**Small six-axis robot arm for machine tending and assembly**

**Who needs it, and why**
- Contract manufacturers that run their own cells and keep their own fitters. They load small machine tools and assemble parts of up to 4 kg.
- Coolant, swarf and hoses snagging outside the arm cause most of their stoppages.

**What it must do**
- Payload 4 kg; the flange must bear 120 N (the payload at 3 g).
- Reach 475 mm to the wrist centre.
- Repeat within ±0.03 mm.
- At least 300°/s on the three large axes and 450°/s at the wrist.
- Turn at least ±150° at the base and bend at least ±100° at the wrist.
- Keep its position for a year without power.

**Where it works**
- Coolant splash and washdown: IP67.
- 5 to 40 °C, with cold starts.

**What it must fit**
- Tools: ISO 9409-1-31.5-4-M5.
- Cell table: four M10 bolts on 133 mm (front to back) by 130 mm, and two 6 mm dowels 136 mm apart, 19 mm behind the front bolts.
- Space on the table: 180 mm wide, 300 mm long, with the arm's own connector but without the cable's plug.
- Our controller cabinet: 200 V three-phase to the motors, 24 V to the brakes, one cable with a size 6B rectangular plug.
- For the gripper: two 4 mm air lines and an eight-pin M12 socket near the wrist, with no hose or wire outside the arm.

**Ownership**
- Mass at most 25 kg, so that one person may lift it (ISO 11228-1).
- Worn drive parts are replaced one at a time, with workshop tools.
- Running into the end of travel at full speed may cost a small part, never a main one.

**Business**
- 1,500 arms a year.
- Works cost at most €5,000, without cabinet.

The designer's answer:

## What the payload asks of each joint

The arm is split into 230 mm from shoulder to elbow and 245 mm from elbow to wrist centre, which gives 475 mm. The flange stands 78 mm further out, so the longest lever from axis 2 is 553 mm.

- 120 N at the flange gives 120 × 0.553 = 66 N m at axis 2, 120 × 0.323 = 39 N m at axis 3 and 120 × 0.078 = 9.4 N m at axis 5.
- Standing still, stretched and loaded, axis 2 holds about 52 N m and axis 3 about 22 N m. These include estimated link masses, still to be tested.

## Forks, belts and hollow joints

| Choice | Taken | Rejected, and why |
|---|---|---|
| Motor position | beside the joint, on a toothed belt; only axis 6 is direct | In line on axis 2: 28 + 41.5 + 112 = 182 mm from the middle, against 94 mm now. |
| Reducer | strain wave | Planetary with 3 arcmin of play: 0.0009 rad × 553 mm = 0.5 mm at the flange, against ±0.03 mm. |
| Links | cored gravity die castings | Milled from solid: the upper arm needs a block of about 336 × 122 × 132 mm, or 15 kg. The cost aim rules that out. Pressure die casting can't release the closed hollows. |
| Axis 5 reducer | flat unit, 18.5 mm long | A sealed hollow unit of the same size has 40 mm behind its output face. It would end 67.5 mm from the middle; the cover ends at 60.3 mm. |
| Cables | through the joints | Outside: forbidden, and it snags. |

Axes 2, 3 and 5 are forks. The reducer sits in one cheek, and a hollow hub with a ball bearing in the other. At each fork the belt runs on one side and the cables cross on the other. Axes 1 and 4 are hollow, and their belts drive the reducer through its output side.

## Torque and speed, axis by axis

A joint gets motor torque × belt ratio, less the reducer's cold drag, times the reduction. For axis 1 that is (1.27 × 32/25 − 0.56) × 50 = 53 N m; its reducer is rated at 51 N m, and I rate the joint at 44 N m.

| Axis | Motor; belt; reducer | Needed with 120 N, links at their own weight | Rated / peak, N m | Motor speed, rpm |
|---|---|---|---|---|
| 1 | 400 W; 32:25; 50 | 66 sideways | 44 / 95 | 4,800 |
| 2 | 400 W; 32:25; 80 | about 97 | 76 / 150 | 6,220 |
| 3 | 400 W; 1:1; 80 | about 48 | 38 / 70 | 6,075 |
| 4 | 100 W; 36:24; 50 | about 10, wrist bent | 11 / 25 | 6,875 |
| 5 | 100 W; 1:1; 50 | about 10 | 7 / 18 | 4,250 |
| 6 | 50 W; direct; 50 | 3.9 for 4 kg held still 100 mm off the axis; 120 N there asks 12, over the peak | 5.5 / 10 | 6,120 |

On axes 2, 3, 5 and 6 the reducer's circular spline turns the link, so the true reduction is one more: 81 or 51. The large motors may turn at 6,500 rpm and the small ones at 7,000, so axis 4 has only 2% left. Cold, it gives (0.32 × 1.5 − 0.27) × 50 = 10.5 N m, just under its rating. The crossed rollers of axis 1 bear 258 N m of tilt, against about 97 N m with the arm stretched level.

A flat reducer carries about half the torque of a full one, so axis 5 takes size 17. It comes without input bearings. A made shaft carries its cam and pulley, and runs in one bearing in the wrist and one in a made cover.

## Pieces, materials and processes

| Pieces | Material | Process, and what it asks |
|---|---|---|
| Base, shoulder, upper arm, elbow, forearm, wrist | A356 aluminium | Gravity die cast round sand cores, T6, milled; mostly 3.5 to 4.5 mm walls, 1.5° draft (1° on the base's body) |
| Side and elbow covers | A380 aluminium | Pressure die cast; 3 mm walls, drafted screw pockets |
| Support hubs, driven pulleys 1 to 4, input cover, motor adapter | 6061-T6 | Turned; related seats cut in one chucking |
| Motor plates 1, 2, 3, 5; bottom plate | S235 steel | Laser cut, zinc plated |
| Motor plate 4; rear lid | 5052-H32 | Laser cut; plate 4 stays bare and carries heat |
| Stop pins; input shaft 5 | 42CrMo4 | Turned, heat treated, ground |
| Wrist stub | 420 stainless | Turned, hardened, ground |
| Nose ring, tool flange | C45 steel | Turned, blackened |
| Cable tubes | Acetal | Injection moulded |
| Gaskets | Nitrile | Die cut |
| Battery board | FR4 | Etched, placed |

One forearm cover fits both sides, which saves a die. The shoulder and upper arm need left and right covers.

## Keeping coolant out

A lip seal closes each turning gap. On the cable side of axes 2 and 3 the lips run on steel wear sleeves, because the hubs are aluminium; on axis 5 the lip runs on the hardened stub. Gaskets start 1 mm thick and close to about 0.8 mm. They are mostly narrow bands, so that small screws can squeeze them. Cover screws that enter a reducer ring or hub have sealing washers.

## Hitting the end of travel

Axes 1 to 3 have stops 1° past their software limits. A urethane cap takes a slow touch. At full speed the steel pin under it bends at a neck and is to be renewed. Its root is pressed into a blind hole, and the model has no thread to draw it out by; that must be added. I estimate 70 J on axis 1, 45 J on axis 2 and 19 J shared by two pins on axis 3, all to be tested.

Before release, axes 4 and 5 must get such stops too, each with a small part that yields and is renewed. Their energy and the room for them are still to be worked out.

## One harness from base to forearm

Loose cores in a woven sleeve rise through axis 1, cross axes 2 and 3 through the hollow hubs, and pass axis 4 in a plastic tube. Clips anchor the bundle on both sides of these joints. Motor 6's leads leave through the wrist stub and are plugged in under a forearm cover. The air tubes and the gripper's eight wires end on top of the forearm.

Two 2.4 Ah cells keep the encoders counting at 0.2 mA. One cell alone lasts 2,400 / 0.2 = 12,000 h, or 16 months.

Motors with brakes and encoders, reducers, bearings, seals, belts, motor pulleys, pulley 5, connectors and cells are bought.

## Building it and opening it again

1. Join reducer 1 to the shoulder and set both on the base. From below, add pulley and belt, lead the harness through and clip it in the base, then add the motor.
2. Fit the upper arm, then the elbow, each with reducer, hub, motor and belt.
3. Add forearm and wrist, then motor 6, its reducer and the tool flange.
4. Clip and plug the rest of the harness, close the covers and leak test through the port in the base.

Each motor plate slides 1 mm each way for tension, which is set as the drive is fitted. Belts 2, 3 and 5 lie under side covers. Belts 1 and 4 surround the harness, which must be unplugged and drawn back first. Motor 1 comes out from below, with the arm off its table.

## Check against the brief

| Target | Verdict |
|---|---|
| 4 kg; 120 N | Met on peak joint torque by the table, with the load's centre at the flange; axis 6 allows it 10 / 120 = 83 mm to the side, so the buyer must say where it lies; strength to be tested |
| 475 mm reach | Met: 230 + 245 mm |
| ±0.03 mm | To be tested |
| 300 and 450°/s | Met by motor speed: slowest 360 and 500°/s |
| ±150° base, ±100° wrist | Met: ±170° and ±120° |
| Position kept for a year | Met by calculation: 16 months on one cell |
| IP67 | To be tested |
| 5 to 40 °C, cold starts | To be tested; axis 4 is the tight one |
| Tool flange, table, cabinet | Met: four M5 on 31.5 mm; M10 holes on 133 × 130 mm, dowels 136 mm apart and 19 mm behind the front bolts; size 6B connector, whose contact layout the buyer must still give |
| 180 × 300 mm on the table | Met: 156 × 249 mm, lever included |
| Air and M12, nothing outside | Met: two 4 mm lines and eight pins, 124 mm behind the wrist centre, all led inside |
| 25 kg | To be weighed: budget 21 kg, whole arm estimated at about 23 kg |
| Parts replaced singly | Met by layout; belts 1 and 4, motors 1 and 6 and the reducers take longer |
| Full-speed stop | Missed on axes 4 and 5, which have no such stops and rely on the controller; axes 1 to 3 need pins that can be drawn out, and are to be tested |
| 1,500 a year | Not shown: casting and assembly times are to be worked out |
| €5,000 | Not costed; served by cast links, the shared forearm cover and laser-cut plates |

Still open: the forearm is wider than the upper arm's fork, so past +46° on axis 3 the controller must hold axis 4 near zero. It must also keep the folded forearm off the base. The buyer hasn't yet confirmed that the cabinet can do both; if it can't do the first, axis 3 needs a nearer stop or the forearm a slimmer casting; if it can't do the second, axes 2 and 3 need nearer stops.

design.py (build123d, millimetres) builds the pieces and their assembly, and ends with product, the parts list, where each made piece names the folder of its shop programs. Its other words: bodies: what moves as one, the first standing still; joins: how the copies of a body hold; joints: a tree, each at 0 in the pose drawn; couples: gears, screws, belts and cables; cables: drawn only; order: each copy with the way it comes from, and how far; show: about six seconds of the product at work; stands: false if it is held, hung or bolted down; mounted: what a wall, door or bench holds; carries: the load of its use; yearly: how many are made in a year; spec: the ratings, loads, sizes and flows of such a product; drives: what moves each axis; tools: tool points with their payload; tolerances: datums, sizes and fits that matter, by piece. Part 1 of 4:

FILE: design.py
"""Six-axis industrial arm of the 4 kg class with 475 mm reach: sealed aluminium castings, AC servomotors, toothed belts, strain wave reducers."""
import math
from functools import cache

from build123d import *


class Sizes:
    def __init__(self, **sizes):
        vars(self).update(sizes)


# ---- Skeleton. The arm faces -x; the belts run on the near side (-y), the harness on the far side (+y).
AXIS2_Z, UPPER_ARM, ELBOW_RISE, FOREARM, FLANGE_OUT = 330, 230, 10, 245, 78
LEAN, TILT, DROOP = 14.5, 16.5, 8
RANGES = [(-170, 170), (-90, 130), (-195, 55), (-170, 170), (-120, 120), (-360, 360)]  # from upright upper arm and level forearm
# The forearm is wider than the upper arm's fork: with axis 3 folded past 46, the controller's interference zone keeps axis 4 near zero
SPEED, RATED, PEAK = (450, 360, 450, 550, 500, 720), (44, 76, 38, 11, 7, 5.5), (95, 150, 70, 25, 18, 10)  # degrees a second; N m, the lesser of motor and reducer
NEAR, FAR, UP, DOWN, FRONT, BACK = (0, -1, 0), (0, 1, 0), (0, 0, 1), (0, 0, -1), (-1, 0, 0), (1, 0, 0)

# ---- Shop sizes
DRAFT, STOCK, PRINT = 1.5, 1.5, 8  # degrees; machining stock; how far a core reaches into its die
SLOPE = math.tan(math.radians(DRAFT))
WALL, THIN_WALL, COVER_WALL = 4, 3.5, 3
GASKET, GASKET_FREE, GASKET_BAND = 0.8, 1, 3.5  # squeezed, as cut, width
LEAD, FIT, FLANGE_PLAY = 0.5, 0.03, 0.4  # lead-in chamfer; play of a pilot, taken off the shaft; room round a hub's flange
RACE_GRIP, RACE_PLAY, RACE_FLOAT = 0.03, 0.02, 0.4  # support bearings: the outer ring turns under the load and is tight (N7); the inner ring slides (g6), so that only the reducer locates the link
PITCH = {2.5: 0.45, 3: 0.5, 4: 0.7, 5: 0.8, 10: 1, 16: 1.5}
CLEAR = {2.5: 2.9, 3: 3.4, 4: 4.5, 5: 5.5, 10: 11}
HEAD = {2.5: 4.5, 3: 5.5, 4: 7, 5: 8.5}  # ISO 4762
SUNK, SUNK_HEAD = {3: 7, 4: 8.5}, 6.7  # screw pockets in the covers; head of ISO 10642 M3
DOWEL = {3: 8, 4: 10}  # lengths of the diamond pins, one in every bolt circle, that clock reducers and hubs
DIAMOND_LAND, DIAMOND_FLANK, DIAMOND_PLAY = 0.2, 30, 0.03  # their heads bear across the circle only, and leave the centring to the pilot: land in diameters, degrees, play
DIAMOND_GRIP = 0.03  # their shanks' interference
PIN_PLACE = 0.05  # position tolerance of a pin's hole and of its pilot, which are cut in one set-up
EARTH_WASHER = {3: (3.2, 6, 0.4), 4: (4.3, 8, 0.5)}  # DIN 6798 A: bore, outside, thickness
SEAL_WASHER, SEAL_WASHER_T = {3: (3.1, 6.4), 4: (4.1, 7.2)}, 1  # bonded seals under the cover screws that go into rings and hubs


def shaft_end(d, proud, race, wide):
    """One end of a reducer's input shaft: how far it stands out, and its ball bearing's diameter and width."""
    return Sizes(d=d, proud=proud, race=race, wide=wide)


# ---- Strain wave units, with the lengths, bores, masses and torques (rated, peak) of their catalogue series. All
# The output stands step before the ring, the cover back behind it, and lid is the cover's thickness. With a cable tube the belt drives the front end, else the rear.
BASE_UNIT = Sizes(name="Base reducer", series="light high-torque hollow unit 25", ratio=50, torque=(51, 127), teeth=63.5, ring=110, ring_t=13, step=18.5, back=10, cover=90, lid=2.5, pcd=102, m=4, out=78, out_pcd=62, out_n=12, out_m=4,
                  thread=10.5, bore=29, front=shaft_end(40, 14, 52, 7), rear=shaft_end(35, -0.5, 44, 5), in_pcd=34.5, in_n=6, in_m=3, tube=True, grams=1600)  # 55.5 long; its crossed rollers bear 258 N m of tilt
SIZE_25 = Sizes(name="Reducer 25", series="light high-torque hollow unit 25", ratio=80, torque=(82, 178), teeth=63.5, ring=110, ring_t=14, step=24, back=3.5, cover=86, lid=2.5, pcd=102, m=4, out=78, out_pcd=52, out_n=12, out_m=4,
                thread=9.5, bore=29, front=shaft_end(35, 6, 44, 5), rear=shaft_end(40, 8, 52, 7), in_pcd=34.5, in_n=6, in_m=3, tube=False, grams=1600)  # 55.5 long
SIZE_20 = Sizes(name="Reducer 20", series="light high-torque hollow unit 20", ratio=80, torque=(44, 96), teeth=50.8, ring=90, ring_t=11, step=24, back=3.5, cover=70, lid=2.5, pcd=84, m=3, out=70, out_pcd=52, out_n=8, out_m=4,
                thread=9.5, bore=21, front=shaft_end(30, 5, 42, 7), rear=shaft_end(30, 8, 42, 7), in_pcd=25.5, in_n=6, in_m=3, tube=False, grams=1100)  # 51.5 long
SIZE_17 = Sizes(name="Reducer 17", series="light high-torque hollow unit 17", ratio=50, torque=(21, 44), teeth=43.2, ring=80, ring_t=11, step=13, back=16, cover=60, lid=6.5, pcd=74, m=3, out=60, out_pcd=43, out_n=8, out_m=3,
                thread=8, bore=19, front=shaft_end(28, 11, 37, 5), rear=shaft_end(25, -0.5, 37, 7), in_pcd=23.5, in_n=6, in_m=2.5, tube=True, grams=800)  # 51 long, without the rear stub
# Simple units have no input shaft and no input bearings. plate is the thickness of the output's face, window the bore in it, cam the ends of the wave generator
FLAT_17 = Sizes(name="Flat reducer 17", series="ultra-flat simple unit 17", ratio=50, torque=(11, 23), teeth=43.2, ring=80, ring_t=7, step=9.5, back=2, cover=56, lid=2, pcd=74, m=3, out=56, out_pcd=33, out_n=8, out_m=3,
                thread=5.5, bore=15, front=None, rear=None, plate=6, window=28, cam=(6.5, 11), in_pcd=21, in_n=4, in_m=3, tube=False, grams=420)  # 18.5 long; the flat series bears half, so it is a size up
SIZE_14 = Sizes(name="Reducer 14", series="high-torque simple unit 14 with Oldham hub", ratio=50, torque=(7, 23), teeth=35.6, ring=70, ring_t=7, step=9.5, back=7, cover=50, lid=2, pcd=64, m=3, out=52, out_pcd=47, out_n=8, out_m=3,
                thread=6, bore=14.3, front=None, rear=None, plate=4.2, window=0, cam=(5, 10.7), tube=False, grams=410)  # 23.5 long; the wave generator rides on the motor's shaft
RING_SCREWS, END_ROOM, TUBE_PCD = 12, 2.5, 50  # room round each end of the shaft for a pulley's hub; threads in the cover for a cable tube
OUT_RECESS = (24, 1.5)  # centres the tool flange in the closed output of reducer 6
OLDHAM = Sizes(hub=(14, 5.5, 20), collar=(22, 11, 18), screw=14.3)  # diameter, from, to; its set screw
# Axis 5's input shaft carries cam and pulley, and runs in a bearing in the wrist and one in the input cover. Heights are from the reducer's output face. All
INPUT_5 = Sizes(shaft=12, key=0, key_top=5, set_m=3, flange=(27, 2.5), belt=24.5, end=28, front=(10, 15, 3), rear=(12, 21, 5), seal=(12, 19, 3), float=0.1)
INPUT_COVER = Sizes(flange=(79.5, 2), cap=(61, 20), boss=25, foot=11.5, notch=12)  # diameter and thickness; diameter and top; the notches pass the forearm cover's bosses
SMALL_GRIP, SMALL_PLAY, RELIEF = 0.01, 0.01, 0.4  # those bearings are tight in their seats and slide on the shaft; room behind an inner ring

# ---- Servomotors with brake and absolute encoder: standard 60 and 40 mm faces, keyed shafts ordered short; plate is the thickness of the plate that carries one, plug the height of a plug on the encoder's step
FRAME_60 = dict(frame=60, corner=78, flange=8, plate=4, pilot=50, pilot_h=3, pcd=70, m=4, shaft=14, key=5, key_top=9, brake=32, encoder=22, step=14, plug=11, leads=False, belt=11, set_m=4, rpm=6500)
FRAME_40 = dict(frame=40, corner=52, flange=5, plate=3, pilot=30, pilot_h=2.5, pcd=46, m=3, shaft=8, key=3, key_top=5.2, brake=28, encoder=18, step=12, plug=12, leads=False, belt=8, set_m=3, rpm=7000)
MOTOR_400 = Sizes(watts=400, torque=1.27, length=112, shaft_l=18, grams=1500, **FRAME_60)
MOTOR_100 = Sizes(watts=100, torque=0.32, length=95, shaft_l=12.5, grams=600, **FRAME_40)
MOTOR_50 = Sizes(watts=50, torque=0.16, length=80, shaft_l=25, grams=480, **{**FRAME_40, "plug": 15.2, "leads": True})  # with flying leads in place of plugs
MOTOR_4 = Sizes(**{**vars(MOTOR_100), "plate": 5, "belt": 10})  # the same motor on a thick aluminium plate, which carries its heat to the elbow
SLIDE, PLUG_L = 1, 12  # a motor plate's travel each way, as much as belts under 500 mm ask for fitting and tensioning; motor plugs
LOOSE_KEY = (11, 24, 2.2)  # motor 6's key goes in after the shaft seal: from, to, and the floor of its keyway

# ---- Belts with round HTD teeth
HTD_5 = Sizes(pitch=5, teeth=32, width=9, face=11, under=0.57, back=1.15, tooth=(1.45, 2), groove=3.2, deep=2.2, tip=0.45, rim=54)
HTD_3 = Sizes(pitch=3, teeth=36, width=6, face=7.5, under=0.38, back=0.8, tooth=(0.9, 1.15), groove=2.1, deep=1.45, tip=0.3, rim=37.5)
SMALL_5, SMALL_3 = Sizes(**{**vars(HTD_5), "teeth": 25, "rim": 44}), Sizes(**{**vars(HTD_3), "teeth": 24, "rim": 26})  # motor pulleys that gear down


def pitch_radius(b):
    return b.teeth * b.pitch / (2 * math.pi)


def belt_sizes(driven, driver, length):
    """A belt of this pitch length: the span between its pulleys, and the angle (in radians) by which its strands close in toward the motor."""
    less, rest = pitch_radius(driven) - pitch_radius(driver), length - (driven.teeth + driver.teeth) * driven.pitch / 2
    span = (rest + math.sqrt(rest ** 2 - 8 * less ** 2)) / 4
    return Sizes(driven=driven, driver=driver, length=length, span=span, lean=math.asin(less / span))


# A joint gets (motor x belt - what its reducer takes just to turn) x ratio. Cold, the sealed units of axes 1 to 4 take 0.56, 0.53, 0.33 and 0.27 N m, and warm a third less.
# Cold, that leaves 53, 89, 76 and 10.5 N m; warm, as in continuous running, axis 4 has 15. At full speed the motors turn at 4800, 6220, 6075, 6875, 4250 and 6120 rpm
BELT_1, BELT_2, BELT_3 = belt_sizes(HTD_5, SMALL_5, 260), belt_sizes(HTD_5, SMALL_5, 360), belt_sizes(HTD_5, HTD_5, 400)
BELT_4, BELT_5 = belt_sizes(HTD_3, SMALL_3, 159), belt_sizes(HTD_3, HTD_3, 282)
SPAN_1, SPAN_2, SPAN_3, SPAN_4, SPAN_5 = [b.span for b in (BELT_1, BELT_2, BELT_3, BELT_4, BELT_5)]
# Driven pulleys: belt is the middle of the teeth, web the screws' seat and pilot the grip on the shaft, all from the input shaft's end. A hub wider than the teeth is the belt's flange
PULLEY_1 = Sizes(name="Pulley 1", unit=BASE_UNIT, kind=HTD_5, belt=5, web=4.5, pilot=1.7, hub=53, bore=29, pocket=41, screw=10)
PULLEY_2 = Sizes(name="Pulley 2", unit=SIZE_25, kind=HTD_5, belt=-0.5, web=3, pilot=9.5, hub=44, bore=28, pocket=41, screw=8)
PULLEY_3 = Sizes(name="Pulley 3", unit=SIZE_20, kind=HTD_5, belt=-0.5, web=3, pilot=9.5, hub=34, bore=19, pocket=32, screw=8)
PULLEY_4 = Sizes(name="Pulley 4", unit=SIZE_17, kind=HTD_3, belt=4, web=5, pilot=1.25, hub=36.5, bore=19, pocket=28.4, screw=10)


def fork(unit, seat, gap, half, wall, bearing, seal, neck, opening, hub_bore, hub_start, heads, ring_screw, out_screw, stub=False):
    """A joint between two cheeks, by distances from the middle plane: covers' seat, cheeks' inside, inner link's side. heads are the angles of the cover screws that go into ring and hub.
    Bearing and seal lie in the inner link, round the hub; where that has no room they lie in the hub, round a stub."""
    ring_y, race_y = seat - unit.ring_t, half if stub else half - seal - 0.5
    return Sizes(unit=unit, seat=seat, gap=gap, half=half, ring_y=ring_y, out_y=ring_y - unit.step, screw_y=ring_y - unit.step - wall, bearing=bearing, seal=seal, race_y=race_y, foot_y=race_y - bearing[2],
                 opening=opening, neck=neck, land=bearing[0] + (0 if stub else 5), hub_bore=hub_bore, hub_start=hub_start, heads=heads, ring_screw=ring_screw, out_screw=out_screw, stub=stub)


FORK_2 = fork(SIZE_25, 66, 45.5, 44, 6, (50, 65, 7), 5, 66, 61, 40, 45, (30, 90, 180), 20, 14)
FORK_3 = fork(SIZE_20, 66, 49, 47.5, 6, (50, 65, 7), 5, 66, 61, 40, 15, (30, 90, 180), 16, 14)
FORK_5 = fork(FLAT_17, 44, 32, 31, 3.5, (35, 44, 5), 4, 52, 41, 41, 45, (90, 180, 270), 12, 8, stub=True)
O_CORD, O_GROOVE = 1.5, (2, 1.15)  # O-rings, their grooves' width and depth
WEAR_SLEEVE = (0.25, 6.2, 0.08)  # the lip's hard track on an aluminium hub: wall, length, interference
STUB_BORE, STUB_L, STUB_GRIP = 28, 16, 0.03  # the wrist's hardened stub
THIN_RACE_GRIP = 0.01  # the bearing round that stub stands with the hub, and its thin outer ring bears only a light fit (K6)

# ---- Base
BASE_D, BASE_H, BASE_DRAFT = 152, 161, 1
BOX_BLEND, FOOT_BLEND = 24, 4  # where the round body runs into the rear box, and into the foot
BASE_WALL, BASE_TOP = 4.5, 8
FOOT = [(-87, -78, 9), (70, -78, 9), (70, 78, 9), (-87, 78, 9), (-87, 52, 6), (-78, 50, 6), (-78, -50, 6), (-87, -52, 6)]
FOOT_T, FOOT_BOLTS = 15, [(x, y) for x in (-75, 58) for y in (-65, 65)]  # M10 bolts
FOOT_SPOT = (21, 1.2)  # seats for the bolts' washers: across, deep
FOOT_DOWELS = [(-56, -68), (-56, 68)]  # 6 H7
BOX_HALF, BOX_X, BOX_FRAME, LID_T = 51.5, 111, 12, 5
FRAME_WALL, FRAME_BOSS = 6, 9  # the lid's frame is cored out between the bosses of its screws
FOOT_BOSSES, FOOT_BOSS = (75, 135, 225, 285), (74, 10, 7)  # angles; from axis 1, across, high
TEST_PORT, TEST_PORT_Y, TEST_SPOT = (61, 147), 48.4, 9.5  # the M4 screw that shuts the leak test's port
OUT_1, DECK_T, DECK_BORE, DECK_SPOT = 148, 7, 43, 71  # reducer 1's output face, and the deck under it
MOTOR_1_Z = OUT_1 - BASE_UNIT.front.proud - PULLEY_1.belt - MOTOR_400.belt
LEDGE_Z, PLATE_1_SPAN = MOTOR_1_Z + MOTOR_400.plate, (36, 70)  # the motor plate's seat and screws
FLOOR_Z, FLOOR_T, FLOOR_D, FLOOR_HALF, HATCH_D, HATCH_HALF, SILL = 4.5, 3, 144, 50, 124, 41, 10  # bottom plate and the opening over it
RECESS_HALF = FLOOR_HALF + 3
FLOOR_SCREWS = [(x, side * y) for x, y in ((-65, 17.5), (-47.5, 47.5), (-17.5, 65), (17.5, 65), (47.5, 47.5), (76, 45.5), (105, 42)) for side in (-1, 1)] + [(105, 0)]
FLOOR_BAND_IN, FLOOR_EYE = 3, 2  # the gasket's band runs this far inside the plate's edge; its web round a screw
WINDOW_HALF, WINDOW_Z = 37, (18, 148)
LID_SCREWS = [(y, z) for y in (-43, 43) for z in (42, 78, 114, 150)] + [(0, 154), (-26, 10), (26, 10)]  # at 0.6 N m they squeeze the gasket by 12 to 23 % all round
SOCKET_Z, SOCKET_HOLES, SOCKET_CUT = 45, (32, 70), (35, 48)  # size 6B bulkhead housing: screw spacing and cut-out
SOCKET_FLANGE, SOCKET_H, LEVER_PIVOT, LEVER_BAR = 3.5, 28, 15, (-29, 35)
AIR_IN, CELLS_Z, CELL_Y, CELL, CELL_PLUG = [(-29, 97), (29, 97)], 118, 8.2, (14.5, 50.5), (6, 4.5, 7)  # cells: size AA
HOLDER, HOLDER_WALL, HOLDER_EARS, EAR_T, CELL_PLAY = (34, 56, 16), 1.2, [(-22, 0), (22, 0)], 3.5, 0.3  # the cells' case on the rear lid
HOOK = Sizes(wide=8, t=1, drop=7, barb=0.5, ramp=2, play=0.1)  # the snap hooks of its lid
EARTH, EARTH_X, EARTH_SPOT, CLIP_1, CLIP_1_X = (32, 142.5), 104, 9.5, (17, 62), -40  # the earth stud, and the screw of the harness clip
TERMINAL_T, TERMINAL_L = 0.8, 11.8  # the earth wire's ring terminal
BOARD, BOARD_R, BOARD_X, BOARD_HOLES, STANDOFF, STANDOFF_D, STANDOFF_THREAD = (56, 64, 1.6), 3, -20, (48, 56), 8, 4.2, 4
ENCODER_PLUGS, TRUNK_PLUG, SCREEN_PLUG, CELL_PLUGS = [(x, y) for y in (-18, 0, 18) for x in (-14, 0)], (19, 0), (19, 21.5), [(10, -25), (10, 25)]  # on the board
# End stops: a urethane cap takes a slow touch. At full speed the tough steel pin under it bends at its neck, well under the load that seat and lug bear, and is then renewed.
# With the arm stretched and loaded, axis 1 brings 70 J and its pin yields at 6 to 7 kN, by 10 mm; axis 2 brings 45 J: 13 kN, 3 mm; axis 3 brings 19 J to two pins: 7 kN each, 1.2 mm
BASE_BUFFER, BUFFER, CAP_T = (13, 10), (16, 7), 1  # caps: across, high; their closed end
PIN_1 = Sizes(name="Base stop pin", root=(12, 24), neck=(10, 29), head=(10, 0), cap=BASE_BUFFER)  # diameters and lengths
PIN_2 = Sizes(name="Stop pin", root=(13, 28), neck=(10, 12), head=(13, 5), cap=BUFFER)
PIN_3 = Sizes(name="Short stop pin", root=(13, 12.5), neck=(6, 5), head=(13, 4), cap=BUFFER)
PIN_GRIP, PIN_BOSS, NECK_EDGE = 0.03, 24, 0.8
PIN_1_ROOM = (11, 19)  # the slot in which the base's pin bends: width and run. Soft silicone fills it against dirt
STOP_1_R, STOP_LUG, LUG_PAD = 65, (22, 16, 18), (30, 44, 5)  # the lug under the shoulder, and the thick floor over it
LUG_D, LUG_RUN, LUG_HOLLOW = 16, 14, 3  # the cast lugs in the forks, hollowed to the caps
OVERRUN, STROKE_3 = 1, 2.4  # degrees from the controller's limit to the cap, and on axis 3 from there on; the links stay clear while cap and pin yield
ZERO_GROOVE, ZERO_NOTCH, ZERO_DIMPLE = (3, 1), (1.5, 0.5), (4, 1.7)  # marks of axis 1, of axis 6, and of axes 2 to 5: width, depth
FIXING_D, FIXING_H = 11, 2.5  # the paired bosses on the covers
FIXING_IN, FIXING_THREAD, FIXING_DRILL = 3, 5, 6.2  # their M4 holes are blind
FIXING_SHORT, FIXING_CORE = 1, (3.4, 3.2)  # over belt 3 the bosses end this much sooner inside, and their holes are cored with a flat floor: mouth, floor

# ---- Side outlines, as corners (x, z, radius) about the link's own axis: in the middle plane, at the covers' seat, and round a cover's flat face
SHOULDER_MID = [(-74, 59.5, 59.5), (-40.5, -88, 22), (-97, -122, 14), (-97, -156, 34), (101, -156, 24), (101, -91, 20), (64, -58, 25), (54.5, 59.5, 59.5)]
SHOULDER_RIM = [(-71.5, 58.5, 58.5), (-42, -87.5, 26), (-73, -113.5, 22), (-73, -155, 38), (78, -155, 34), (78, -93, 40), (64.5, -52, 60), (52.5, 58.5, 58.5)]
SHOULDER_FACE = [(-55, 46.5, 45.5), (-32, -87, 60), (-39, -112, 60), (-39, -142, 24), (52, -142, 24), (57, -96, 80), (51.5, -52, 90), (41, 46.5, 45.5)]
SHOULDER_SLOT = [(-130, 90, 8), (-130, -111, 8), (-72, -112.5, 12), (-19, -60.5, 40), (130, -69.5, 8), (130, 90, 8)]
SHOULDER_FULL, SHOULDER_DEEP, NECK_D, NECK_Z = 2.2, 25, 115, BASE_H + 1 - AXIS2_Z
SHOULDER_SCREWS, SHOULDER_FIXINGS = [(-38, -77), (-60, -131), (8, -147), (61, -141.5), (58, -50)], [(-13, -52), (13, -52)]
RING_1_Z, RING_WALL, RING_THREAD = OUT_1 + BASE_UNIT.step + BASE_UNIT.ring_t - AXIS2_Z, 8, 9.5  # two of the threads run on into the bulkhead
MOTOR_2_AT = (36, -math.sqrt(SPAN_2 ** 2 - 36 ** 2))
PLATE_EARS = [(-19, 37.5), (-3, 37.5), (-5, -37)]  # the upper screws' heads stand between belt 2's strands
FORK_RIB, BULKHEAD, MOTOR_WINDOW = (-18, -70), (240, 120, 1, (0, -108)), (66, 68, 8)
STOPS_2, STOP_2_Y, LUG_2_Y = [(38, 56), (-14, 66)], 37, 39.5  # buffers on the upper arm, and the tips of their lugs

ARM_RIM = [(-52, 279.5, 49.5), (-50, 206, 90), (-27, 152, 150), (-27, 66.5, 49.5), (66, 66.5, 41), (66, 155, 250), (42, 279.5, 49.5)]
ARM_FACE = [(-40, 268, 37), (-38, 208, 80), (-16, 154, 160), (-16, 78, 36), (55, 78, 31), (55, 154, 240), (32, 268, 37)]
# The upper arm's waist: y, and there the outline's lower end, its back corner, the radius of its front and back corner, and the knee in its back (x, z, radius)
ARM_WAIST = [(0, 18, 40, 8, 8, 66.5, 108, 50), (8, 18, 40, 8, 8, 66.5, 108, 50), (17, 18, 40, 8, 8, 66.5, 108, 50), (26, 19, 40.5, 9, 9, 66.5, 108, 50), (32, 25, 42.5, 14, 14, 66.5, 108, 50),
             (34.5, 37, 46, 24, 24, 66.5, 108, 50), (35.5, 49, 49.5, 34, 32, 66.5, 108, 50), (37.5, 59, 54, 41, 37, 66.5, 109, 55), (42, 65, 59.5, 46, 39.5, 66.5, 112, 80),
             (49, 67, 64.5, 48.5, 40.5, 66.5, 116, 200), (58, 66.8, 66, 49.5, 41, 66.2, 118, 500), (64, 66.5, 66, 49.5, 41, 66.2, 118, 500), (67.5, 66.5, 66, 49.5, 41, 66.2, 118, 500)]
# Where the waist sweeps out into the barrel, in sections along z: (z, half width, back, front, corner radius)
ARM_BLEND = [(12, 38, 52.5, -49, 6), (24, 38, 53, -47, 6), (33, 38, 53, -44, 6), (42, 38, 54, -39, 6), (51, 37.5, 55, -33.5, 6), (60, 36, 56.5, -30.2, 6), (70, 34.5, 57, -28.5, 6), (80, 33, 57, -27, 6)]
ARM_SLOT, SADDLE_R = [(-90, 310, 8), (-90, 84, 8), (-31, 84, 3), (-24.3, 129, 23), (35, 161, 9.5), (69, 115, 9), (110, 113, 8), (110, 310, 8)], 5  # its floor is a saddle, whose back rises further to clear motor 3
ARM_DEEP, BARREL_D = 22, 113
BARREL_RIBS = [(-36, -30), (36, -30)]
ARM_SCREWS, ARM_FIXINGS = [(-29, 176), (-20, 110), (28, 73), (59, 120), (53, 183)], [(7, 176), (33, 176)]
MOTOR_3_AT, MOTOR_3_TURN = (22, UPPER_ARM - math.sqrt(SPAN_3 ** 2 - 22 ** 2)), 28  # it is turned to lie under the saddle's slope
PLATE_3_EARS = [(11, 37.5), (37, 9), (-36, -7)]
STOP_3, STOP_3_Y, LUG_3_Y = (-56, 0), 41, 44  # buffers on the elbow housing, and the tips of their lugs
CLIP_2, CLIP_2_Y, MOTOR_CLIP, MOTOR_CLIP_Y = (-1, -76), 63.5, (-22, -87), 24.5  # screws of the shoulder's clips for the harness and for motor 2's leads
ARM_CLIP, ARM_CLIP_Y, CLIP_3, CLIP_3_X = (5, 153), 63.5, (0, 33.8), 30.5  # those on the upper arm's far cheek and in the back of the elbow
CLIP_4, CLIP_4_Y, CLIP_5 = (135, -8), 41, (52, 12)  # those on the forearm's near side and far cheek
CLIP_18, CLIP_12, CLIP_10 = Sizes(d=18, wide=12, t=1.4, m=4, reach=17), Sizes(d=12, wide=10, t=1.2, m=4, reach=14), Sizes(d=10, wide=10, t=1.2, m=4, reach=13)
IN_LINE, IN_LINE_X, TIE, TIE_Y, TIE_BAND = (11, 7, 16, 9), 83, (72, 28.5), 39, (4.5, 1.5)  # motor 6's plugs (across, thick, socket, plug) and the tie that holds them
CLIP_SPOT, USER_PLUG = 12, (10, 5, 7)  # the clips' seats; the plug behind the user socket

# Cross sections along x: (x, half width, top, bottom, top corner radius, bottom corner radius)
ELBOW_ROWS = [(-69, 42, 53, -33, 16, 16), (-64, 42, 53, -35, 16, 18), (-56, 42, 53, -43, 16, 25), (-45, 42, 53, -51.5, 16, 30), (-32, 42, 53, -56, 16, 31), (-18, 42, 53, -58, 16, 31),
              (-4, 42, 52, -58, 16, 30.5), (10, 42, 50.5, -57, 16.5, 29.5), (23, 42, 48, -56, 17.5, 28), (36, 42, 45, -54.5, 18, 26.5), (48, 42, 41, -53.5, 19, 25)]
ELBOW_SEAM, ELBOW_BACK, ELBOW_HUB_D = -67, 46.5, 90
ELBOW_RIM, ELBOW_FACE, ELBOW_DEEP = (42, 41.5, -53.5, 19, 25), (32, 26, -44, 14, 18), 14  # rear cover, which swings over the saddle
ELBOW_SCREWS = [(side * y, z) for side in (-1, 1) for y, z in ((30, 29), (31, -41.5))]
OUT_4, FRONT_WALL, BORE_4, SPOT_4 = ELBOW_SEAM + 3, 5, 33, 49  # reducer 4's output face, and the wall behind it
MOTOR_4_X, MOTOR_4_AT = OUT_4 + SIZE_17.front.proud + PULLEY_4.belt + MOTOR_4.belt, (4, ELBOW_RISE - math.sqrt(SPAN_4 ** 2 - 4 ** 2))  # off the middle, beside reducer 3
PAD_4_X, PLATE_4_SLOTS = MOTOR_4_X - MOTOR_4.plate, [(23.5, -10), (-23.5, -6), (-23.5, 9)]  # the motor plate's seat and screws
RIBS_4, RIB_4_D = [((-19, -35), 16), ((26.5, -30), 20)], 11  # the ribs under that plate: lower end and run

FORE_MID = [(-44, 44, 43), (-44, -44, 43), (85, -45, 900), (180, -43, 2), (180, 43, 2), (85, 45, 900)]
FORE_RIM = [(-43.5, 43.5, 42.5), (-43.5, -43.5, 42.5), (90, -44, 500), (180, -33, 2), (180, 33, 2), (90, 44, 500)]
FORE_LID = [(-43.5, 43.5, 42.5), (-43.5, -43.5, 42.5), (90, -44, 500), (176, -33.5, 8), (176, 33.5, 8), (90, 44, 500)]
FORE_FACE = [(-33, 33, 32), (-33, -33, 32), (90, -35, 450), (172, -26, 5), (172, 26, 5), (90, 35, 450)]
FORE_SLOT = [(-70, 62, 6), (-70, -62, 6), (85, -62, 6), (58, -22, 20), (58, 22, 20), (85, 62, 6)]
FORE_FULL, FORE_END, FORE_DEEP = 4, FOREARM + ELBOW_SEAM - 1, 15.5
FORE_CREASE, FORE_TAIL = 136, 3.5  # the covers slope from this crease down to this thickness at the elbow
TAIL_BAND = 2.2  # the gasket is narrower where the cover's thin tail reaches past the last screws, so that the tail can squeeze it
TAIL_ROOM, TAIL_SWEEP = (84, 11), (118, 139)  # the room that those slopes need: height and corner radius; as the forearm rolls, across at the elbow and at the crease
FORE_SCREWS = [(x, side * z) for x, z in ((78, 37), (146, 29.3)) for side in (-1, 1)]
RING_4_X, RING_4_WALL = FOREARM + OUT_4 - SIZE_17.step - SIZE_17.ring_t, 5
FORE_ROOM = [(RING_4_X - RING_4_WALL, -70, 5), (RING_4_X - RING_4_WALL, 70, 5), (94.5, 70, 5), (61.5, 21, 22), (61.5, -21, 22), (94.5, -70, 5)]
PLATE_5_SPAN, NOSE_SWING, FORE_RIBS = (26, 52), 122, [(68, -30), (68, 30)]
USER_X, USER_Z, USER_T, AIR_OUT = 124, 43, 5, [(124, -18), (124, 18)]  # user socket and air ports on the forearm

WRIST_ROWS = [(-46.5, 31, 35, -35, 24, 24), (-36, 31, 36.5, -36.5, 19, 19), (-24, 31, 38, -38, 12, 12), (-10, 31, 39, -39, 8, 8), (4, 31, 38.5, -38.5, 8, 8), (18, 31, 36, -36, 8, 8),
              (31, 30.5, 32, -32, 8, 8), (40.5, 29.5, 28.5, -28.5, 9, 9), (46, 27, 24.5, -24.5, 10, 10), (48, 23, 20, -20, 9, 9)]
FLARE_X, WRIST_FACE, WRIST_MOUTH, WRIST_WALL, WRIST_PAD = 45.8, 50, 53.5, 15, 17  # from axis 5
ADAPTER_T, ADAPTER_D, ADAPTER_WALL, ADAPTER_IN = 2.5, 56, 6.5, 11.5
SEAL_6, SEAL_6_Z, SEAL_6_STOP = (8, 15, 3), 2.7, 11  # keeps reducer 6's grease from its motor; where it starts, and the bore of its shoulder
WRIST_FLOOR, HEAD_SPOT = (24, 22), 6.5  # the pad behind the front bearing of axis 5 (across, from the middle); seats for the screws round it
RING_6 = WRIST_FACE + ADAPTER_T
OUT_6 = RING_6 + SIZE_14.ring_t + SIZE_14.step
NOSE_D, NOSE_SKIRT, NOSE_T, NOSE_BORE, NOSE_SUNK = 74, 12, 8, 6, 3.5
NOSE_ANGLES = [a for a in range(0, 360, 30) if a % 180]
NOSE_PIN, NOSE_PIN_L, NOSE_PIN_DEEP = 75, 24, 6.5  # the dowel through nose ring, reducer and adapter: angle, length, depth in the wrist
# Tool flange to ISO 9409-1-31.5-4-M5
TOOL_D, TOOL_BORE, TOOL_BORE_DEEP, TOOL_CIRCLE, TOOL_PIN, TOOL_DISC, TOOL_DISC_D = 40, 20, 6, 31.5, 5, 3, 55
PORT_M, SOCKET_M, PORT_L, PLUG_IN = 10, 16, 12, 4  # fine threads of air ports and user socket; their length inside, and how deep the harness's plug goes into the socket's back
TUBE_1, TUBE_4, TUBE_FLANGE, TUBE_DRAFT = (26.8, 24.4, 68), (17.2, 14.8, 61), (57, 3), 0.5  # cable tubes: outside and bore at the tip, length; their flange
BUSH_L, BUSH_SQUEEZE, BUSH_Y, BUSH_HOLES = 5, 0.4, 35, [(4, 5, 3), (4, -5, 3)]  # the rubber bush in the wrist's stub, and its holes (x, z, diameter) for motor 6's leads

# Zero marks of axes 2 to 5, as (point, outward): the two of a pair stand side by side when their axis is at zero. Only the barrel's and the wrist's show
ZERO_MARKS = {"shoulder": [((-59.6, -50, 0), FRONT)], "upper arm": [((-55.5, -36, 0), FRONT), ((0, -53, 279.8), UP)], "elbow": [((0, -44.2, 43.8), UP), ((-62, 0, 53), UP)],
              "forearm": [((173, 0, 44.2), UP), ((-39.9, -36, -19.5), (-0.9, 0, -0.44))], "wrist": [((-41, -30.2, -20), NEAR)]}


# ---- Outlines and lofts
def heading(p, q):
    return Vector(q[0] - p[0], q[1] - p[1]).normalized()


def round_about(rows):
    return zip(rows[-1:] + rows[:-1], rows, rows[1:] + rows[:1])


def outline(rows, plane=Plane.XY):
    """Closed outline through corners (x, y, radius), counter-clockwise. Radii that would run into each other shrink to fit."""
    ways = [(Vector(q[0], q[1]), heading(p, q), heading(q, r)) for p, q, r in round_about(rows)]
    halves = [math.radians(a.get_angle(b)) / 2 for _, a, b in ways]
    runs = [row[2] * math.tan(h) for row, h in zip(rows, halves)]
    room = [0.985 * math.dist(rows[k - 1][:2], rows[k][:2]) / (runs[k - 1] + runs[k]) for k in range(len(rows))]
    arcs = []
    for k, ((at, a, b), h) in enumerate(zip(ways, halves)):
        run = runs[k] * min(1, room[k], room[(k + 1) % len(rows)])
        arcs.append([plane.from_local_coords(p) for p in (at - a * run, at + (b - a).normalized() * run * math.tan(h / 2), at + b * run)])
    return Wire([e for last, arc, _ in round_about(arcs) for e in (Edge.make_line(last[2], arc[0]), Edge.make_three_point_arc(*arc))])


def inset(rows, by):
    """The same outline further in; by is one size, or one for each corner."""
    out = []
    for (p, q, r), d in zip(round_about(rows), by if isinstance(by, list) else [by] * len(rows)):
        a, b = heading(p, q), heading(q, r)
        step = Vector(-a.Y - b.Y, a.X + b.X) * (d / (1 + a.dot(b)))
        out.append((q[0] + step.X, q[1] + step.Y, max(q[2] - math.copysign(1, a.cross(b).Z) * d, 1)))
    return out


def mix(a, b, t):
    return [tuple(u + (v - u) * t for u, v in zip(p, q)) for p, q in zip(a, b)]


def hollowed(cuts, wall):
    """Sections (place, corners) of the room inside a wall, which looks wider in a section where the skin leans."""
    out = []
    for k, (at, rows) in enumerate(cuts):
        (a, before), (b, after) = cuts[max(k - 1, 0)], cuts[min(k + 1, len(cuts) - 1)]
        leans = [math.dist(p[:2], q[:2]) / abs(b - a) for p, q in zip(before, after)]
        out.append((at, inset(rows, [wall * min(math.hypot(1, 0.8 * lean), 1.5) for lean in leans])))
    return out


def lofted(cuts, plane):
    return Solid.make_loft([outline(rows, plane.offset(at)) for at, rows in cuts])


def both_sides(cuts):
    half = lofted(cuts, Plane.XZ)
    return half.fuse(half.mirror(Plane.XZ))


def flank(mid, rim, seat, full, beyond=STOCK):
    """Sections of a link from its parting plane out past the covers' seat; the larger full, the squarer its shoulders."""
    share = lambda y: (y / seat) ** full if y <= seat else 1 + (y / seat - 1) * min(full, 2.2)
    return [(y, inset(mix(mid, rim, share(y)), SLOPE * (y - seat))) for y in [(seat + beyond) * k / 8 for k in range(9)]]


def crown(rim, onward, face, deep, below=1):
    """Sections of a cover: it carries on the link's lean (onward is the outline that this would reach) and rolls over into its flat face."""
    steps = [(-below / deep, 0), (0.14, 0), (0.3, 0.01), (0.46, 0.05), (0.62, 0.15), (0.76, 0.29), (0.87, 0.47), (0.95, 0.7), (1, 1)]
    return [(deep * rise, [tuple(r + (o - r) * rise + (f - o) * roll for r, o, f in zip(*row)) for row in zip(rim, onward, face)]) for rise, roll in steps]


def cross_section(half, top, bottom, r_top, r_bottom):
    """A rounded box whose top and bottom fall away from the parting plane by the draft."""
    drop = SLOPE * half
    return [(half, top - drop, r_top), (0, top, 30), (-half, top - drop, r_top), (-half, bottom + drop, r_bottom), (0, bottom, 30), (half, bottom + drop, r_bottom)]


def along_x(rows):
    return [(x, cross_section(*sizes)) for x, *sizes in rows]


def waist(wall=0):
    """Sections of the upper arm: its outline reaches into the barrel in the middle, and draws back to the covers' oval towards the sides."""
    cuts = []
    for y, low, back, r, r_back, *knee in ARM_WAIST + [(ARM_WAIST[-1][0] + PRINT, *ARM_WAIST[-1][1:])] * bool(wall):
        rows = [*ARM_RIM[:3], (ARM_RIM[3][0], low, r), (back, low, r_back), knee, *ARM_RIM[5:]]
        cuts.append((y - wall * (0 < y < FORK_2.half), inset(rows, wall + SLOPE * (y - FORK_3.seat))))
    return cuts


# ---- Patterns and features
def circle(d, n, start=0, centre=(0, 0)):
    return polar(d, [start + 360 * k / n for k in range(n)], centre)


def polar(d, angles, centre=(0, 0)):
    return [(centre[0] + d / 2 * math.cos(math.radians(a)), centre[1] + d / 2 * math.sin(math.radians(a))) for a in angles]


def grid(across, along, centre=(0, 0)):
    return [(centre[0] + a * across / 2, centre[1] + b * along / 2) for a, b in ((-1, -1), (1, -1), (1, 1), (-1, 1))]


def swung(points, angle):
    return [tuple(Vector(p).rotate(Axis.Z, angle))[:2] for p in points]


def shifted(points, by):
    return [(a + by[0], b + by[1]) for a, b in points]


def at_x(x, points):
    return [(x, a, b) for a, b in points]


def at_y(y, points):
    return [(a, y, b) for a, b in points]


def at_z(z, points):
    return [(a, b, z) for a, b in points]


def facing(points, way):
    return [Plane(p, z_dir=way).location for p in points]


def turned(profile):
    """A round body about z from its profile (diameter, z)."""
    with BuildPart() as body:
        with BuildSketch(Plane.XZ):
            Polygon(*[(d / 2, z) for d, z in profile], align=None)
        revolve(axis=Axis.Z)
    return body.part


def rounds(points, way, *steps, mode=Mode.SUBTRACT):
    """Stepped round stock or holes at these points; steps are (diameter, height along way)."""
    tool = turned([(0, steps[0][1]), *steps, (0, steps[-1][1])] if steps[-1][0] else [(0, steps[0][1]), *steps])
    with Locations(*facing(points, way)):
        add(tool, mode=mode)


def pegs(points, way, d, low, high, mode=Mode.SUBTRACT):
    rounds(points, way, (d, high), (d, low), mode=mode)


def bored(points, way, d, depth, above=0):
    """A seat with its lead-in."""
    rounds(points, way, *[(d + 2 * LEAD, above)] * bool(above), (d + 2 * LEAD, 0), (d, -LEAD), (d, -depth))


def drilled(points, way, d, depth):
    pegs(points, way, d, -depth, 0)


def drill_depth(m, thread):
    return thread + 3.5 * PITCH[m]


def tapped(points, way, m, thread):
    """Blind threads, with the tap drill's run-out and point."""
    core, deep = m - PITCH[m], drill_depth(m, thread)
    rounds(points, way, (m, 0), (m, -thread), (core, -thread), (core, -deep), (0, -deep - 0.3 * core))


def reamed(points, way, d, depth):
    """Blind holes (H7) for pins, with the drill's run-out and point."""
    core = d - 0.2
    rounds(points, way, (d, 0), (d, -depth), (core, -depth), (core, -depth - 1), (0, -depth - 1 - 0.3 * core))


def zero_marks(link):
    d, deep = ZERO_DIMPLE
    for point, way in ZERO_MARKS[link]:
        rounds([point], way, (d, 2), (d, 0.3 * d - deep), (0, -deep))


def zero_line(start, outward, z, size):
    """A milled mark, from start out over the edge of a face at height z."""
    add(prism(stub([start], outward, size[0] / 2), Plane.XY, *sorted((z, z - size[1]))), mode=Mode.SUBTRACT)


def cut_off(point, way):
    """A machined face: all that lies beyond it goes."""
    with Locations(*facing([point], way)):
        Box(900, 900, 40, align=(Align.CENTER, Align.CENTER, Align.MIN), mode=Mode.SUBTRACT)


def prism(sketch, plane, low, high):
    with BuildPart() as body:
        extrude(plane.offset(low) * sketch, high - low, dir=plane.z_dir)
    return body.part


def bosses(points, rim, radius):
    """Screw bosses that run out into the wall of that outline."""
    edge = outline(rim)
    with BuildSketch() as spots:
        for p in points:
            SlotCenterPoint(Vector(p) + (edge.closest_points(Vector(p))[0] - Vector(p)).normalized() * 16, p, 2 * radius)
    return spots.sketch


def slot(rows, half, grow=0, radius=2):
    """The gap of a fork, with round inside corners; grow gives the outside of its wall."""
    with BuildPart() as gap:
        extrude(Face(outline(inset(rows, -grow), Plane.XZ)), half + grow, both=True)
        fillet([e for f in gap.faces().filter_by(Plane.XZ) for e in f.edges()], radius + grow)
    return gap.part


def ring_points(unit, centre=(0, 0)):
    return circle(unit.pcd, RING_SCREWS, 15, centre)


def out_points(unit, centre=(0, 0)):
    return circle(unit.out_pcd, unit.out_n, 180 / unit.out_n, centre)


def hub_points(j, centre=(0, 0)):
    return circle(j.unit.pcd, 6, j.hub_start, centre)


def head_points(j, centre=(0, 0)):
    return polar(j.unit.pcd, j.heads, centre)


def dowel_point(pcd, centre=(0, 0)):
    return polar(pcd, [0], centre)


def core_cheeks(j, centre):
    """Cored openings for a reducer and a support hub, with stock on them."""
    for y, way, through in ((-1, NEAR, j.unit.out + 1), (1, FAR, j.neck)):
        rounds(at_y(0, [centre]), way, (j.unit.ring - 2 * STOCK, j.seat + STOCK + PRINT), (j.unit.ring - 2 * STOCK, j.ring_y + STOCK), (through - 2 * STOCK, j.ring_y + STOCK), (through - 2 * STOCK, 0), mode=Mode.ADD)


def machine_cheeks(j, centre):
    """The covers' seats, the reducer's seat (H7) in the near cheek and the support hub's (H7) in the far one."""
    for side, way in ((-1, NEAR), (1, FAR)):
        cut_off((0, side * j.seat, 0), way)
        bored(at_y(side * j.seat, [centre]), way, j.unit.ring + FLANGE_PLAY * (side > 0), j.unit.ring_t)
    wall = j.ring_y - j.gap + 0.5
    drilled(at_y(-j.ring_y, [centre]), NEAR, j.unit.out + 1, wall)
    bored(at_y(j.ring_y, [centre]), FAR, j.neck, wall)
    drilled(at_y(-j.ring_y, ring_points(j.unit, centre)), NEAR, j.unit.m, wall)  # tapped through
    drilled(at_y(j.ring_y, hub_points(j, centre)), FAR, j.unit.m, wall)  # tapped through
    for side, way in ((-1, NEAR), (1, FAR)):
        drilled(at_y(side * j.ring_y, dowel_point(j.unit.pcd, centre)), way, j.unit.m, wall)  # reamed


def nose_room(unit):
    """The cored opening before the idle end of a reducer's input shaft."""
    return unit.front.d + 4


def core_hub(j):
    """Inside a link that turns in a fork: the wall for the reducer's output, the boss for the bearing, and their cored openings. Before a simple unit the wall is closed, and holds its grease."""
    pegs([(0, 0, 0)], NEAR, j.unit.out + 8, j.screw_y - 1, j.half + 1)
    pegs([(0, 0, 0)], FAR, j.bearing[1] + 9, j.foot_y - (1.3 if j.stub else 2.5), j.half + 1)
    out, race, far = j.unit.out - 2 * STOCK, j.bearing[1] - 2 * STOCK, j.half + PRINT
    if j.unit.front:
        rounds([(0, 0, 0)], NEAR, (out, far), (out, j.out_y + STOCK), (nose_room(j.unit), j.out_y + STOCK), (nose_room(j.unit), 10), mode=Mode.ADD)
    rounds([(0, 0, 0)], FAR, (race, far), (race, j.foot_y + STOCK), (j.opening - 2 * STOCK, j.foot_y + STOCK), (j.opening - 2 * STOCK, 10), mode=Mode.ADD)


def machine_hub(j):
    """The pilot (H7), screw holes and dowel hole for the reducer's output; the seat (N7) for bearing and seal or for the stub, through which the screws go in."""
    bored([(0, -j.half, 0)], NEAR, j.unit.out, j.half - j.out_y, 1)
    drilled(at_y(-j.out_y, out_points(j.unit)), NEAR, CLEAR[j.unit.out_m], j.out_y - j.screw_y + 2)
    drilled(at_y(-j.out_y, dowel_point(j.unit.out_pcd)), NEAR, j.unit.out_m, j.out_y - j.screw_y + 2)  # reamed
    bored([(0, j.half, 0)], FAR, j.bearing[1] - RACE_GRIP, j.half - j.foot_y, 1)
    drilled([(0, j.foot_y, 0)], FAR, j.opening, 4)
    if j.unit.front:
        pegs([(0, -j.screw_y, 0)], FAR, j.opening - 1, 0, 2)
    else:
        pegs(at_y(-j.screw_y, out_points(j.unit)), FAR, HEAD_SPOT, 0, 2)


# ---- Castings. Each is a skin with machining stock, less its cored room and the gap of its fork, and then machined.
# All are heat treated to T6 before they are milled
def keyhole(d, half, back, r=6, blend=None):
    """A round body with the box behind it, seen from above."""
    with BuildSketch() as plan:
        Circle(d / 2)
        with Locations((back / 2, 0)):
            Rectangle(back, 2 * half)
        fillet(plan.vertices().filter_by(lambda v: abs(abs(v.Y) - half) < 0.01 and v.X < d / 2), blend or r)
        fillet(plan.vertices().group_by(Axis.X)[-1], r)
    return plan.sketch


def panel(across, along, r, centre=(0, 0)):
    return Face(outline([(a, b, r) for a, b in grid(across, along, centre)]))


def drum(d, half, r):
    """A hub about y, drafted from the parting plane, with round edges."""
    with BuildPart() as hub:
        rounds([(0, 0, 0)], FAR, (d - 2 * SLOPE * half, half), (d, 0), (d - 2 * SLOPE * half, -half), mode=Mode.ADD)
        fillet([e for f in hub.faces().filter_by(Plane.XZ) for e in f.edges()], r)
    return hub.part


def both_seats(sketch, seat, deep):
    """Bosses under both covers' seats."""
    return [prism(sketch, Plane.XZ, seat - deep, seat + STOCK), prism(sketch, Plane.XZ, -seat - STOCK, deep - seat)]


def stub(points, toward, radius):
    """Bosses that reach to a wall on that side."""
    with BuildSketch() as spots:
        for p in points:
            SlotCenterPoint(Vector(p) + Vector(toward) / 2, p, 2 * radius)
    return spots.sketch


def pin_length(pin):
    return pin.root[1] + pin.neck[1] + pin.head[1]


def pin_depth(pin):
    """How deep a stop pin sits in its casting."""
    return pin_length(pin) - pin.cap[1] + CAP_T


def pin_sunk(pin):
    """How much of that is free to bend."""
    return pin_depth(pin) - pin.root[1]


def pin_1_slot(grow=0):
    wide, run = PIN_1_ROOM
    return stub([(-STOP_1_R, -run / 2)], (0, run), wide / 2 + grow)


def base_foot():
    """The plate, which sweeps up into the round body."""
    with BuildPart() as foot:
        extrude(Face(outline(FOOT, Plane.XY.offset(-STOCK))), FOOT_T + FOOT_BLEND + STOCK, taper=DRAFT)
        with BuildSketch(Plane.XZ) as over:
            with Locations((BASE_D / 2 - 0.6, FOOT_T)):
                Rectangle(BASE_D, 3 * FOOT_BLEND, align=Align.MIN)
            fillet(over.vertices().group_by(Axis.X)[0].sort_by(Axis.Y)[0], FOOT_BLEND)
        revolve(axis=Axis.Z, mode=Mode.SUBTRACT)
    return foot.part

@cache
def base_skin():
    with BuildPart() as skin:
        extrude(Plane.XY.offset(-STOCK) * keyhole(BASE_D, BOX_HALF, BOX_X + 4.3, blend=BOX_BLEND), BASE_H + 2 * STOCK, taper=BASE_DRAFT)
        fillet(skin.faces().sort_by(Axis.Z)[-1].edges(), 3.5)
        add(base_foot())
        out, d, high = FOOT_BOSS
        rounds(at_z(FOOT_T, polar(2 * out, FOOT_BOSSES)), UP, (d - 4, high), (d - 1, high - 1.5), (d, -1), mode=Mode.ADD)
    return skin.part


@cache
def base_room():
    with BuildPart() as room:
        extrude(Plane.XY.offset(SILL) * keyhole(BASE_D - 2 * BASE_WALL, BOX_HALF - BASE_WALL, BOX_X - FRAME_WALL, blend=BOX_BLEND + BASE_WALL), BASE_H - BASE_TOP - SILL, taper=BASE_DRAFT)
        fillet(room.faces().filter_by(Plane.XY).edges(), 3)
        pegs(at_z(0, FLOOR_SCREWS[:-3]), UP, 12, 0, SILL + 7)
        pegs(at_z(0, FLOOR_SCREWS[-3:]), UP, FRAME_BOSS - 1, 0, SILL + 7)
        pegs(at_x(BOX_X, LID_SCREWS), BACK, FRAME_BOSS, -BOX_FRAME - 1.5, 0)
        add(prism(keyhole(HATCH_D, HATCH_HALF, BOX_X - BOX_FRAME - 2), Plane.XY, -STOCK - PRINT, SILL + 10))
        add(prism(panel(2 * WINDOW_HALF, WINDOW_Z[1] - WINDOW_Z[0], 6, (0, sum(WINDOW_Z) / 2)), Plane.YZ, BOX_X - 2 * BOX_FRAME, BOX_X + PRINT))
        pegs([(0, 0, OUT_1)], UP, BASE_UNIT.out + 10, -DECK_T - 1, 20)
        pegs([(-STOP_1_R, 0, BASE_H)], UP, PIN_BOSS, -pin_depth(PIN_1) - 7.5, 0)
        add(prism(pin_1_slot(WALL), Plane.XY, BASE_H - pin_sunk(PIN_1) - WALL, BASE_H), mode=Mode.SUBTRACT)
        add(prism(stub([EARTH], (8, 8), 4.5), Plane.YZ, EARTH_X - 13, EARTH_X + 1), mode=Mode.SUBTRACT)
        add(prism(panel(5, 24, 2, CLIP_1), Plane.YZ, -BASE_D / 2, CLIP_1_X - 3), mode=Mode.SUBTRACT)  # web and boss for the harness clip
        pegs(at_x(CLIP_1_X, [CLIP_1]), BACK, 10.5, -12.5, 1)
        for side in (-1, 1):  # shelves with pads for the motor plate
            add(prism(panel(54, 24, 4, (SPAN_1, side * 44)), Plane.XY, LEDGE_Z + 2, LEDGE_Z + 8), mode=Mode.SUBTRACT)
            add(prism(stub([(SPAN_1 - PLATE_1_SPAN[0] / 2, side * PLATE_1_SPAN[1] / 2)], (PLATE_1_SPAN[0], 0), 4.5), Plane.XY, LEDGE_Z - 1, LEDGE_Z + 3), mode=Mode.SUBTRACT)
        rounds([(0, 0, OUT_1)], UP, (BASE_UNIT.out - 2 * STOCK, BASE_H - OUT_1 + STOCK + PRINT), (BASE_UNIT.out - 2 * STOCK, STOCK), (DECK_BORE - 2 * STOCK, STOCK), (DECK_BORE - 2 * STOCK, -DECK_T - 3), mode=Mode.ADD)
    return room.part


def make_base():
    with BuildPart() as base:
        add(base_skin())
        add(base_room(), mode=Mode.SUBTRACT)
        cut_off((0, 0, 0), DOWN)
        cut_off((0, 0, BASE_H), UP)
        cut_off((BOX_X, 0, 0), BACK)
        # Underside: the bottom plate's recess, the bolt and dowel holes, the seats of motor plate and output screws
        drilled([(0, 0, 0)], DOWN, FLOOR_D + 1, FLOOR_Z)
        add(prism(panel(BOX_X + 20, 2 * RECESS_HALF, 1, (BOX_X / 2 + 10, 0)), Plane.XY, 0, FLOOR_Z), mode=Mode.SUBTRACT)
        tapped(at_z(FLOOR_Z, FLOOR_SCREWS), DOWN, 3, 7.5)
        drilled(at_z(0, FOOT_BOLTS), DOWN, CLEAR[10], FOOT_T)
        drilled(at_z(0, FOOT_DOWELS), DOWN, 6, FOOT_T)
        add(prism(panel(PLATE_1_SPAN[0] + 10, PLATE_1_SPAN[1] + 10, 4, (SPAN_1, 0)), Plane.XY, LEDGE_Z - 2, LEDGE_Z), mode=Mode.SUBTRACT)
        drilled(at_z(LEDGE_Z, grid(*PLATE_1_SPAN, (SPAN_1, 0))), DOWN, 4, 8)  # tapped through
        pegs([(0, 0, OUT_1 - DECK_T)], DOWN, DECK_SPOT, 0, 2)
        # Top: the pilot (H7) and dowel hole for the output of reducer 1, the stop pin's hole and slot, and the zero mark
        bored([(0, 0, BASE_H)], UP, BASE_UNIT.out, BASE_H - OUT_1)
        drilled([(0, 0, OUT_1)], UP, DECK_BORE, DECK_T)
        drilled(at_z(OUT_1, out_points(BASE_UNIT)), UP, CLEAR[4], DECK_T)
        drilled(at_z(OUT_1, dowel_point(BASE_UNIT.out_pcd)), UP, 4, DECK_T)  # reamed
        reamed([(-STOP_1_R, 0, BASE_H)], UP, PIN_1.root[0], pin_depth(PIN_1))
        add(prism(pin_1_slot(), Plane.XY, BASE_H - pin_sunk(PIN_1), BASE_H), mode=Mode.SUBTRACT)
        zero_line((0, -NECK_D / 2), (0, -20), BASE_H, ZERO_GROOVE)
        pegs(at_z(FOOT_T, FOOT_BOLTS), UP, FOOT_SPOT[0], -FOOT_SPOT[1], FOOT_BLEND + 1)
        # Back: the lid's threads, and through its window the earth stud's and the harness clip's
        tapped(at_x(BOX_X, LID_SCREWS), BACK, 4, 8)
        for x, point, spot, thread in ((EARTH_X, EARTH, EARTH_SPOT, 8), (CLIP_1_X, CLIP_1, CLIP_SPOT, 6.5)):
            pegs(at_x(x, [point]), BACK, spot, 0, 2)
            tapped(at_x(x, [point]), BACK, 4, thread)
        # Near side: the leak test's port
        pegs(at_y(-TEST_PORT_Y, [TEST_PORT]), NEAR, TEST_SPOT, 0, 5)
        drilled(at_y(-TEST_PORT_Y, [TEST_PORT]), NEAR, 4, BASE_WALL + 1)  # tapped through
    return base.part


def base_lug():
    """Under the bowl's back; it is hollowed on both sides to the cap on the base."""
    with BuildPart() as lug:
        extrude(Plane.XZ * panel(*STOP_LUG[:2], 3, (STOP_1_R - 2, NECK_Z + 1 + STOP_LUG[1] / 2)), STOP_LUG[2] / 2, both=True, taper=3)
        drilled(at_z(NECK_Z + 20, polar(2 * STOP_1_R, [180 - end - math.copysign(OVERRUN, end) for end in RANGES[0]])), UP, BASE_BUFFER[0], 20)
    return lug.part


@cache
def shoulder_skin():
    with BuildPart() as skin:
        add(both_sides(flank(SHOULDER_MID, SHOULDER_RIM, FORK_2.seat, SHOULDER_FULL)))
        pegs([(0, 0, 0)], UP, NECK_D, NECK_Z - STOCK, RING_1_Z, mode=Mode.ADD)
        add(base_lug())
    return skin.part


@cache
def shoulder_room():
    j = FORK_2
    with BuildPart() as room:
        add(both_sides(hollowed(flank(SHOULDER_MID, SHOULDER_RIM, j.seat, SHOULDER_FULL, STOCK + PRINT), WALL)))
        add(slot(SHOULDER_SLOT, j.gap, WALL), mode=Mode.SUBTRACT)
        pegs([(0, 0, 0)], FAR, j.unit.ring + 2 * WALL + 6, -j.seat - STOCK, j.seat + STOCK)
        pegs([(0, 0, 0)], UP, BASE_UNIT.ring + 2 * WALL, NECK_Z, RING_1_Z + RING_WALL)
        add(prism(panel(*LUG_PAD[:2], 8, (STOP_1_R, 0)), Plane.XY, NECK_Z, SHOULDER_MID[4][1] + WALL + LUG_PAD[2]), mode=Mode.SUBTRACT)
        add(both_seats(bosses(SHOULDER_SCREWS, SHOULDER_RIM, 5), j.seat, 18), mode=Mode.SUBTRACT)
        add(prism(stub([FORK_RIB], (0, 20), 6), Plane.XZ, -j.gap - WALL + 1, j.gap + WALL - 1), mode=Mode.SUBTRACT)  # ties the cheeks together
        add(prism(panel(*BULKHEAD) - panel(*MOTOR_WINDOW, MOTOR_2_AT), Plane.XZ, j.gap, j.gap + WALL), mode=Mode.SUBTRACT)  # takes axis 2's torque down round the motor
        ears = shifted(PLATE_EARS, MOTOR_2_AT)
        add(prism(stub(ears[:2], (0, 12), 4.5) + stub(ears[2:], (0, -16), 4), Plane.XZ, j.gap + 2, j.seat + STOCK), mode=Mode.SUBTRACT)
        add(prism(stub([CLIP_2], (0, 16), 5.5), Plane.XZ, 1 - CLIP_2_Y, -j.gap - 2), mode=Mode.SUBTRACT)
        pegs(at_y(CLIP_2_Y, [CLIP_2]), FAR, 10.5, -2, 1)
        add(prism(stub([MOTOR_CLIP], (4, 16), 5), Plane.XZ, 1 - MOTOR_CLIP_Y, 12 - MOTOR_CLIP_Y), mode=Mode.SUBTRACT)
        pegs(at_y(MOTOR_CLIP_Y, [MOTOR_CLIP]), FAR, 9.5, -2, 1)
        ring, opening = BASE_UNIT.ring - 2 * STOCK, BASE_UNIT.cover - 2
        rounds([(0, 0, RING_1_Z)], DOWN, (ring, RING_1_Z - NECK_Z + STOCK + PRINT), (ring, STOCK), (opening, STOCK), (opening, -RING_WALL - 2), mode=Mode.ADD)
    return room.part


def fork_gap(j, rows, centre, lugs=(), tip=0, sides=(-1,), radius=2):
    """The gap between two cheeks with their cored openings; the lugs are the stops that the next link's buffers meet."""
    with BuildPart() as gap:
        add(slot(rows, j.gap, radius=radius))
        core_cheeks(j, centre)
        for cap, start, onward in lugs:
            with BuildPart(mode=Mode.PRIVATE) as lug:
                extrude(Plane.XZ.offset(j.gap + 1) * stub([start], onward, LUG_D / 2), tip - 1 - j.gap, taper=3)
                pegs(at_y(0, [cap]), NEAR, BUFFER[0], 0, j.gap)
            add([lug.part if side < 0 else lug.part.mirror(Plane.XZ) for side in sides], mode=Mode.SUBTRACT)
    return gap.part


def lugs_for(buffers, limits, centre):
    """Where the buffers arrive past the controller's limits, where each lug starts, and the way in which it runs on to back itself up"""
    lugs = []
    for (x, z), limit in zip(buffers, limits):
        r, way = math.hypot(x, z), math.copysign(1, limit)
        cap = math.degrees(math.atan2(z, x)) + limit + way * OVERRUN
        start = cap + way * math.degrees(((BUFFER[0] + LUG_D) / 2 - LUG_HOLLOW) / r)
        lugs += [(*polar(2 * r, [cap, start], centre), *polar(2 * LUG_RUN, [start + 90 * way]))]
    return lugs


@cache
def shoulder_gap():
    return fork_gap(FORK_2, SHOULDER_SLOT, (0, 0), lugs_for(STOPS_2, RANGES[1], (0, 0)), LUG_2_Y)


def machine_seats(j, cover_screws, m, plate_screws, plate_m):
    """Threads for both covers and for the motor plate."""
    for side, way in ((-1, NEAR), (1, FAR)):
        tapped(at_y(side * j.seat, cover_screws), way, m, 2 * m + 0.5)
    tapped(at_y(-j.seat, plate_screws), NEAR, plate_m, 2 * plate_m)


def machine_clip(points, y):
    pegs(at_y(y, points), FAR, CLIP_SPOT, 0, 2)
    tapped(at_y(y, points), FAR, 4, 6.5)


def make_shoulder():
    with BuildPart() as shoulder:
        add(shoulder_skin())
        add([shoulder_room(), shoulder_gap()], mode=Mode.SUBTRACT)
        machine_cheeks(FORK_2, (0, 0))
        machine_seats(FORK_2, SHOULDER_SCREWS, 4, shifted(PLATE_EARS, MOTOR_2_AT), 4)
        machine_clip([CLIP_2], CLIP_2_Y)
        machine_clip([MOTOR_CLIP], MOTOR_CLIP_Y)
        # Underside: the seat (H7), threads and dowel hole for the ring of reducer 1, and the zero mark over the base's
        cut_off((0, 0, NECK_Z), DOWN)
        bored([(0, 0, NECK_Z)], DOWN, BASE_UNIT.ring, RING_1_Z - NECK_Z)
        drilled([(0, 0, RING_1_Z)], DOWN, BASE_UNIT.cover + 1, RING_WALL)
        tapped(at_z(RING_1_Z, ring_points(BASE_UNIT)), DOWN, 4, RING_THREAD)
        drilled(at_z(RING_1_Z, dowel_point(BASE_UNIT.pcd)), DOWN, 4, RING_WALL)  # reamed
        zero_line((0, 2 - BASE_UNIT.ring / 2), (0, -8), NECK_Z + ZERO_GROOVE[1], ZERO_GROOVE)
        zero_marks("shoulder")
    return shoulder.part


def waist_blend(wall=0):
    cuts = [(z, cross_section(half, back, front, r, r)) for z, half, back, front, r in ARM_BLEND]
    return lofted(hollowed(cuts, wall) if wall else cuts, Plane((0, 0, 0), NEAR, UP))


def plate_3_screws():
    return shifted(swung(PLATE_3_EARS, MOTOR_3_TURN), MOTOR_3_AT)
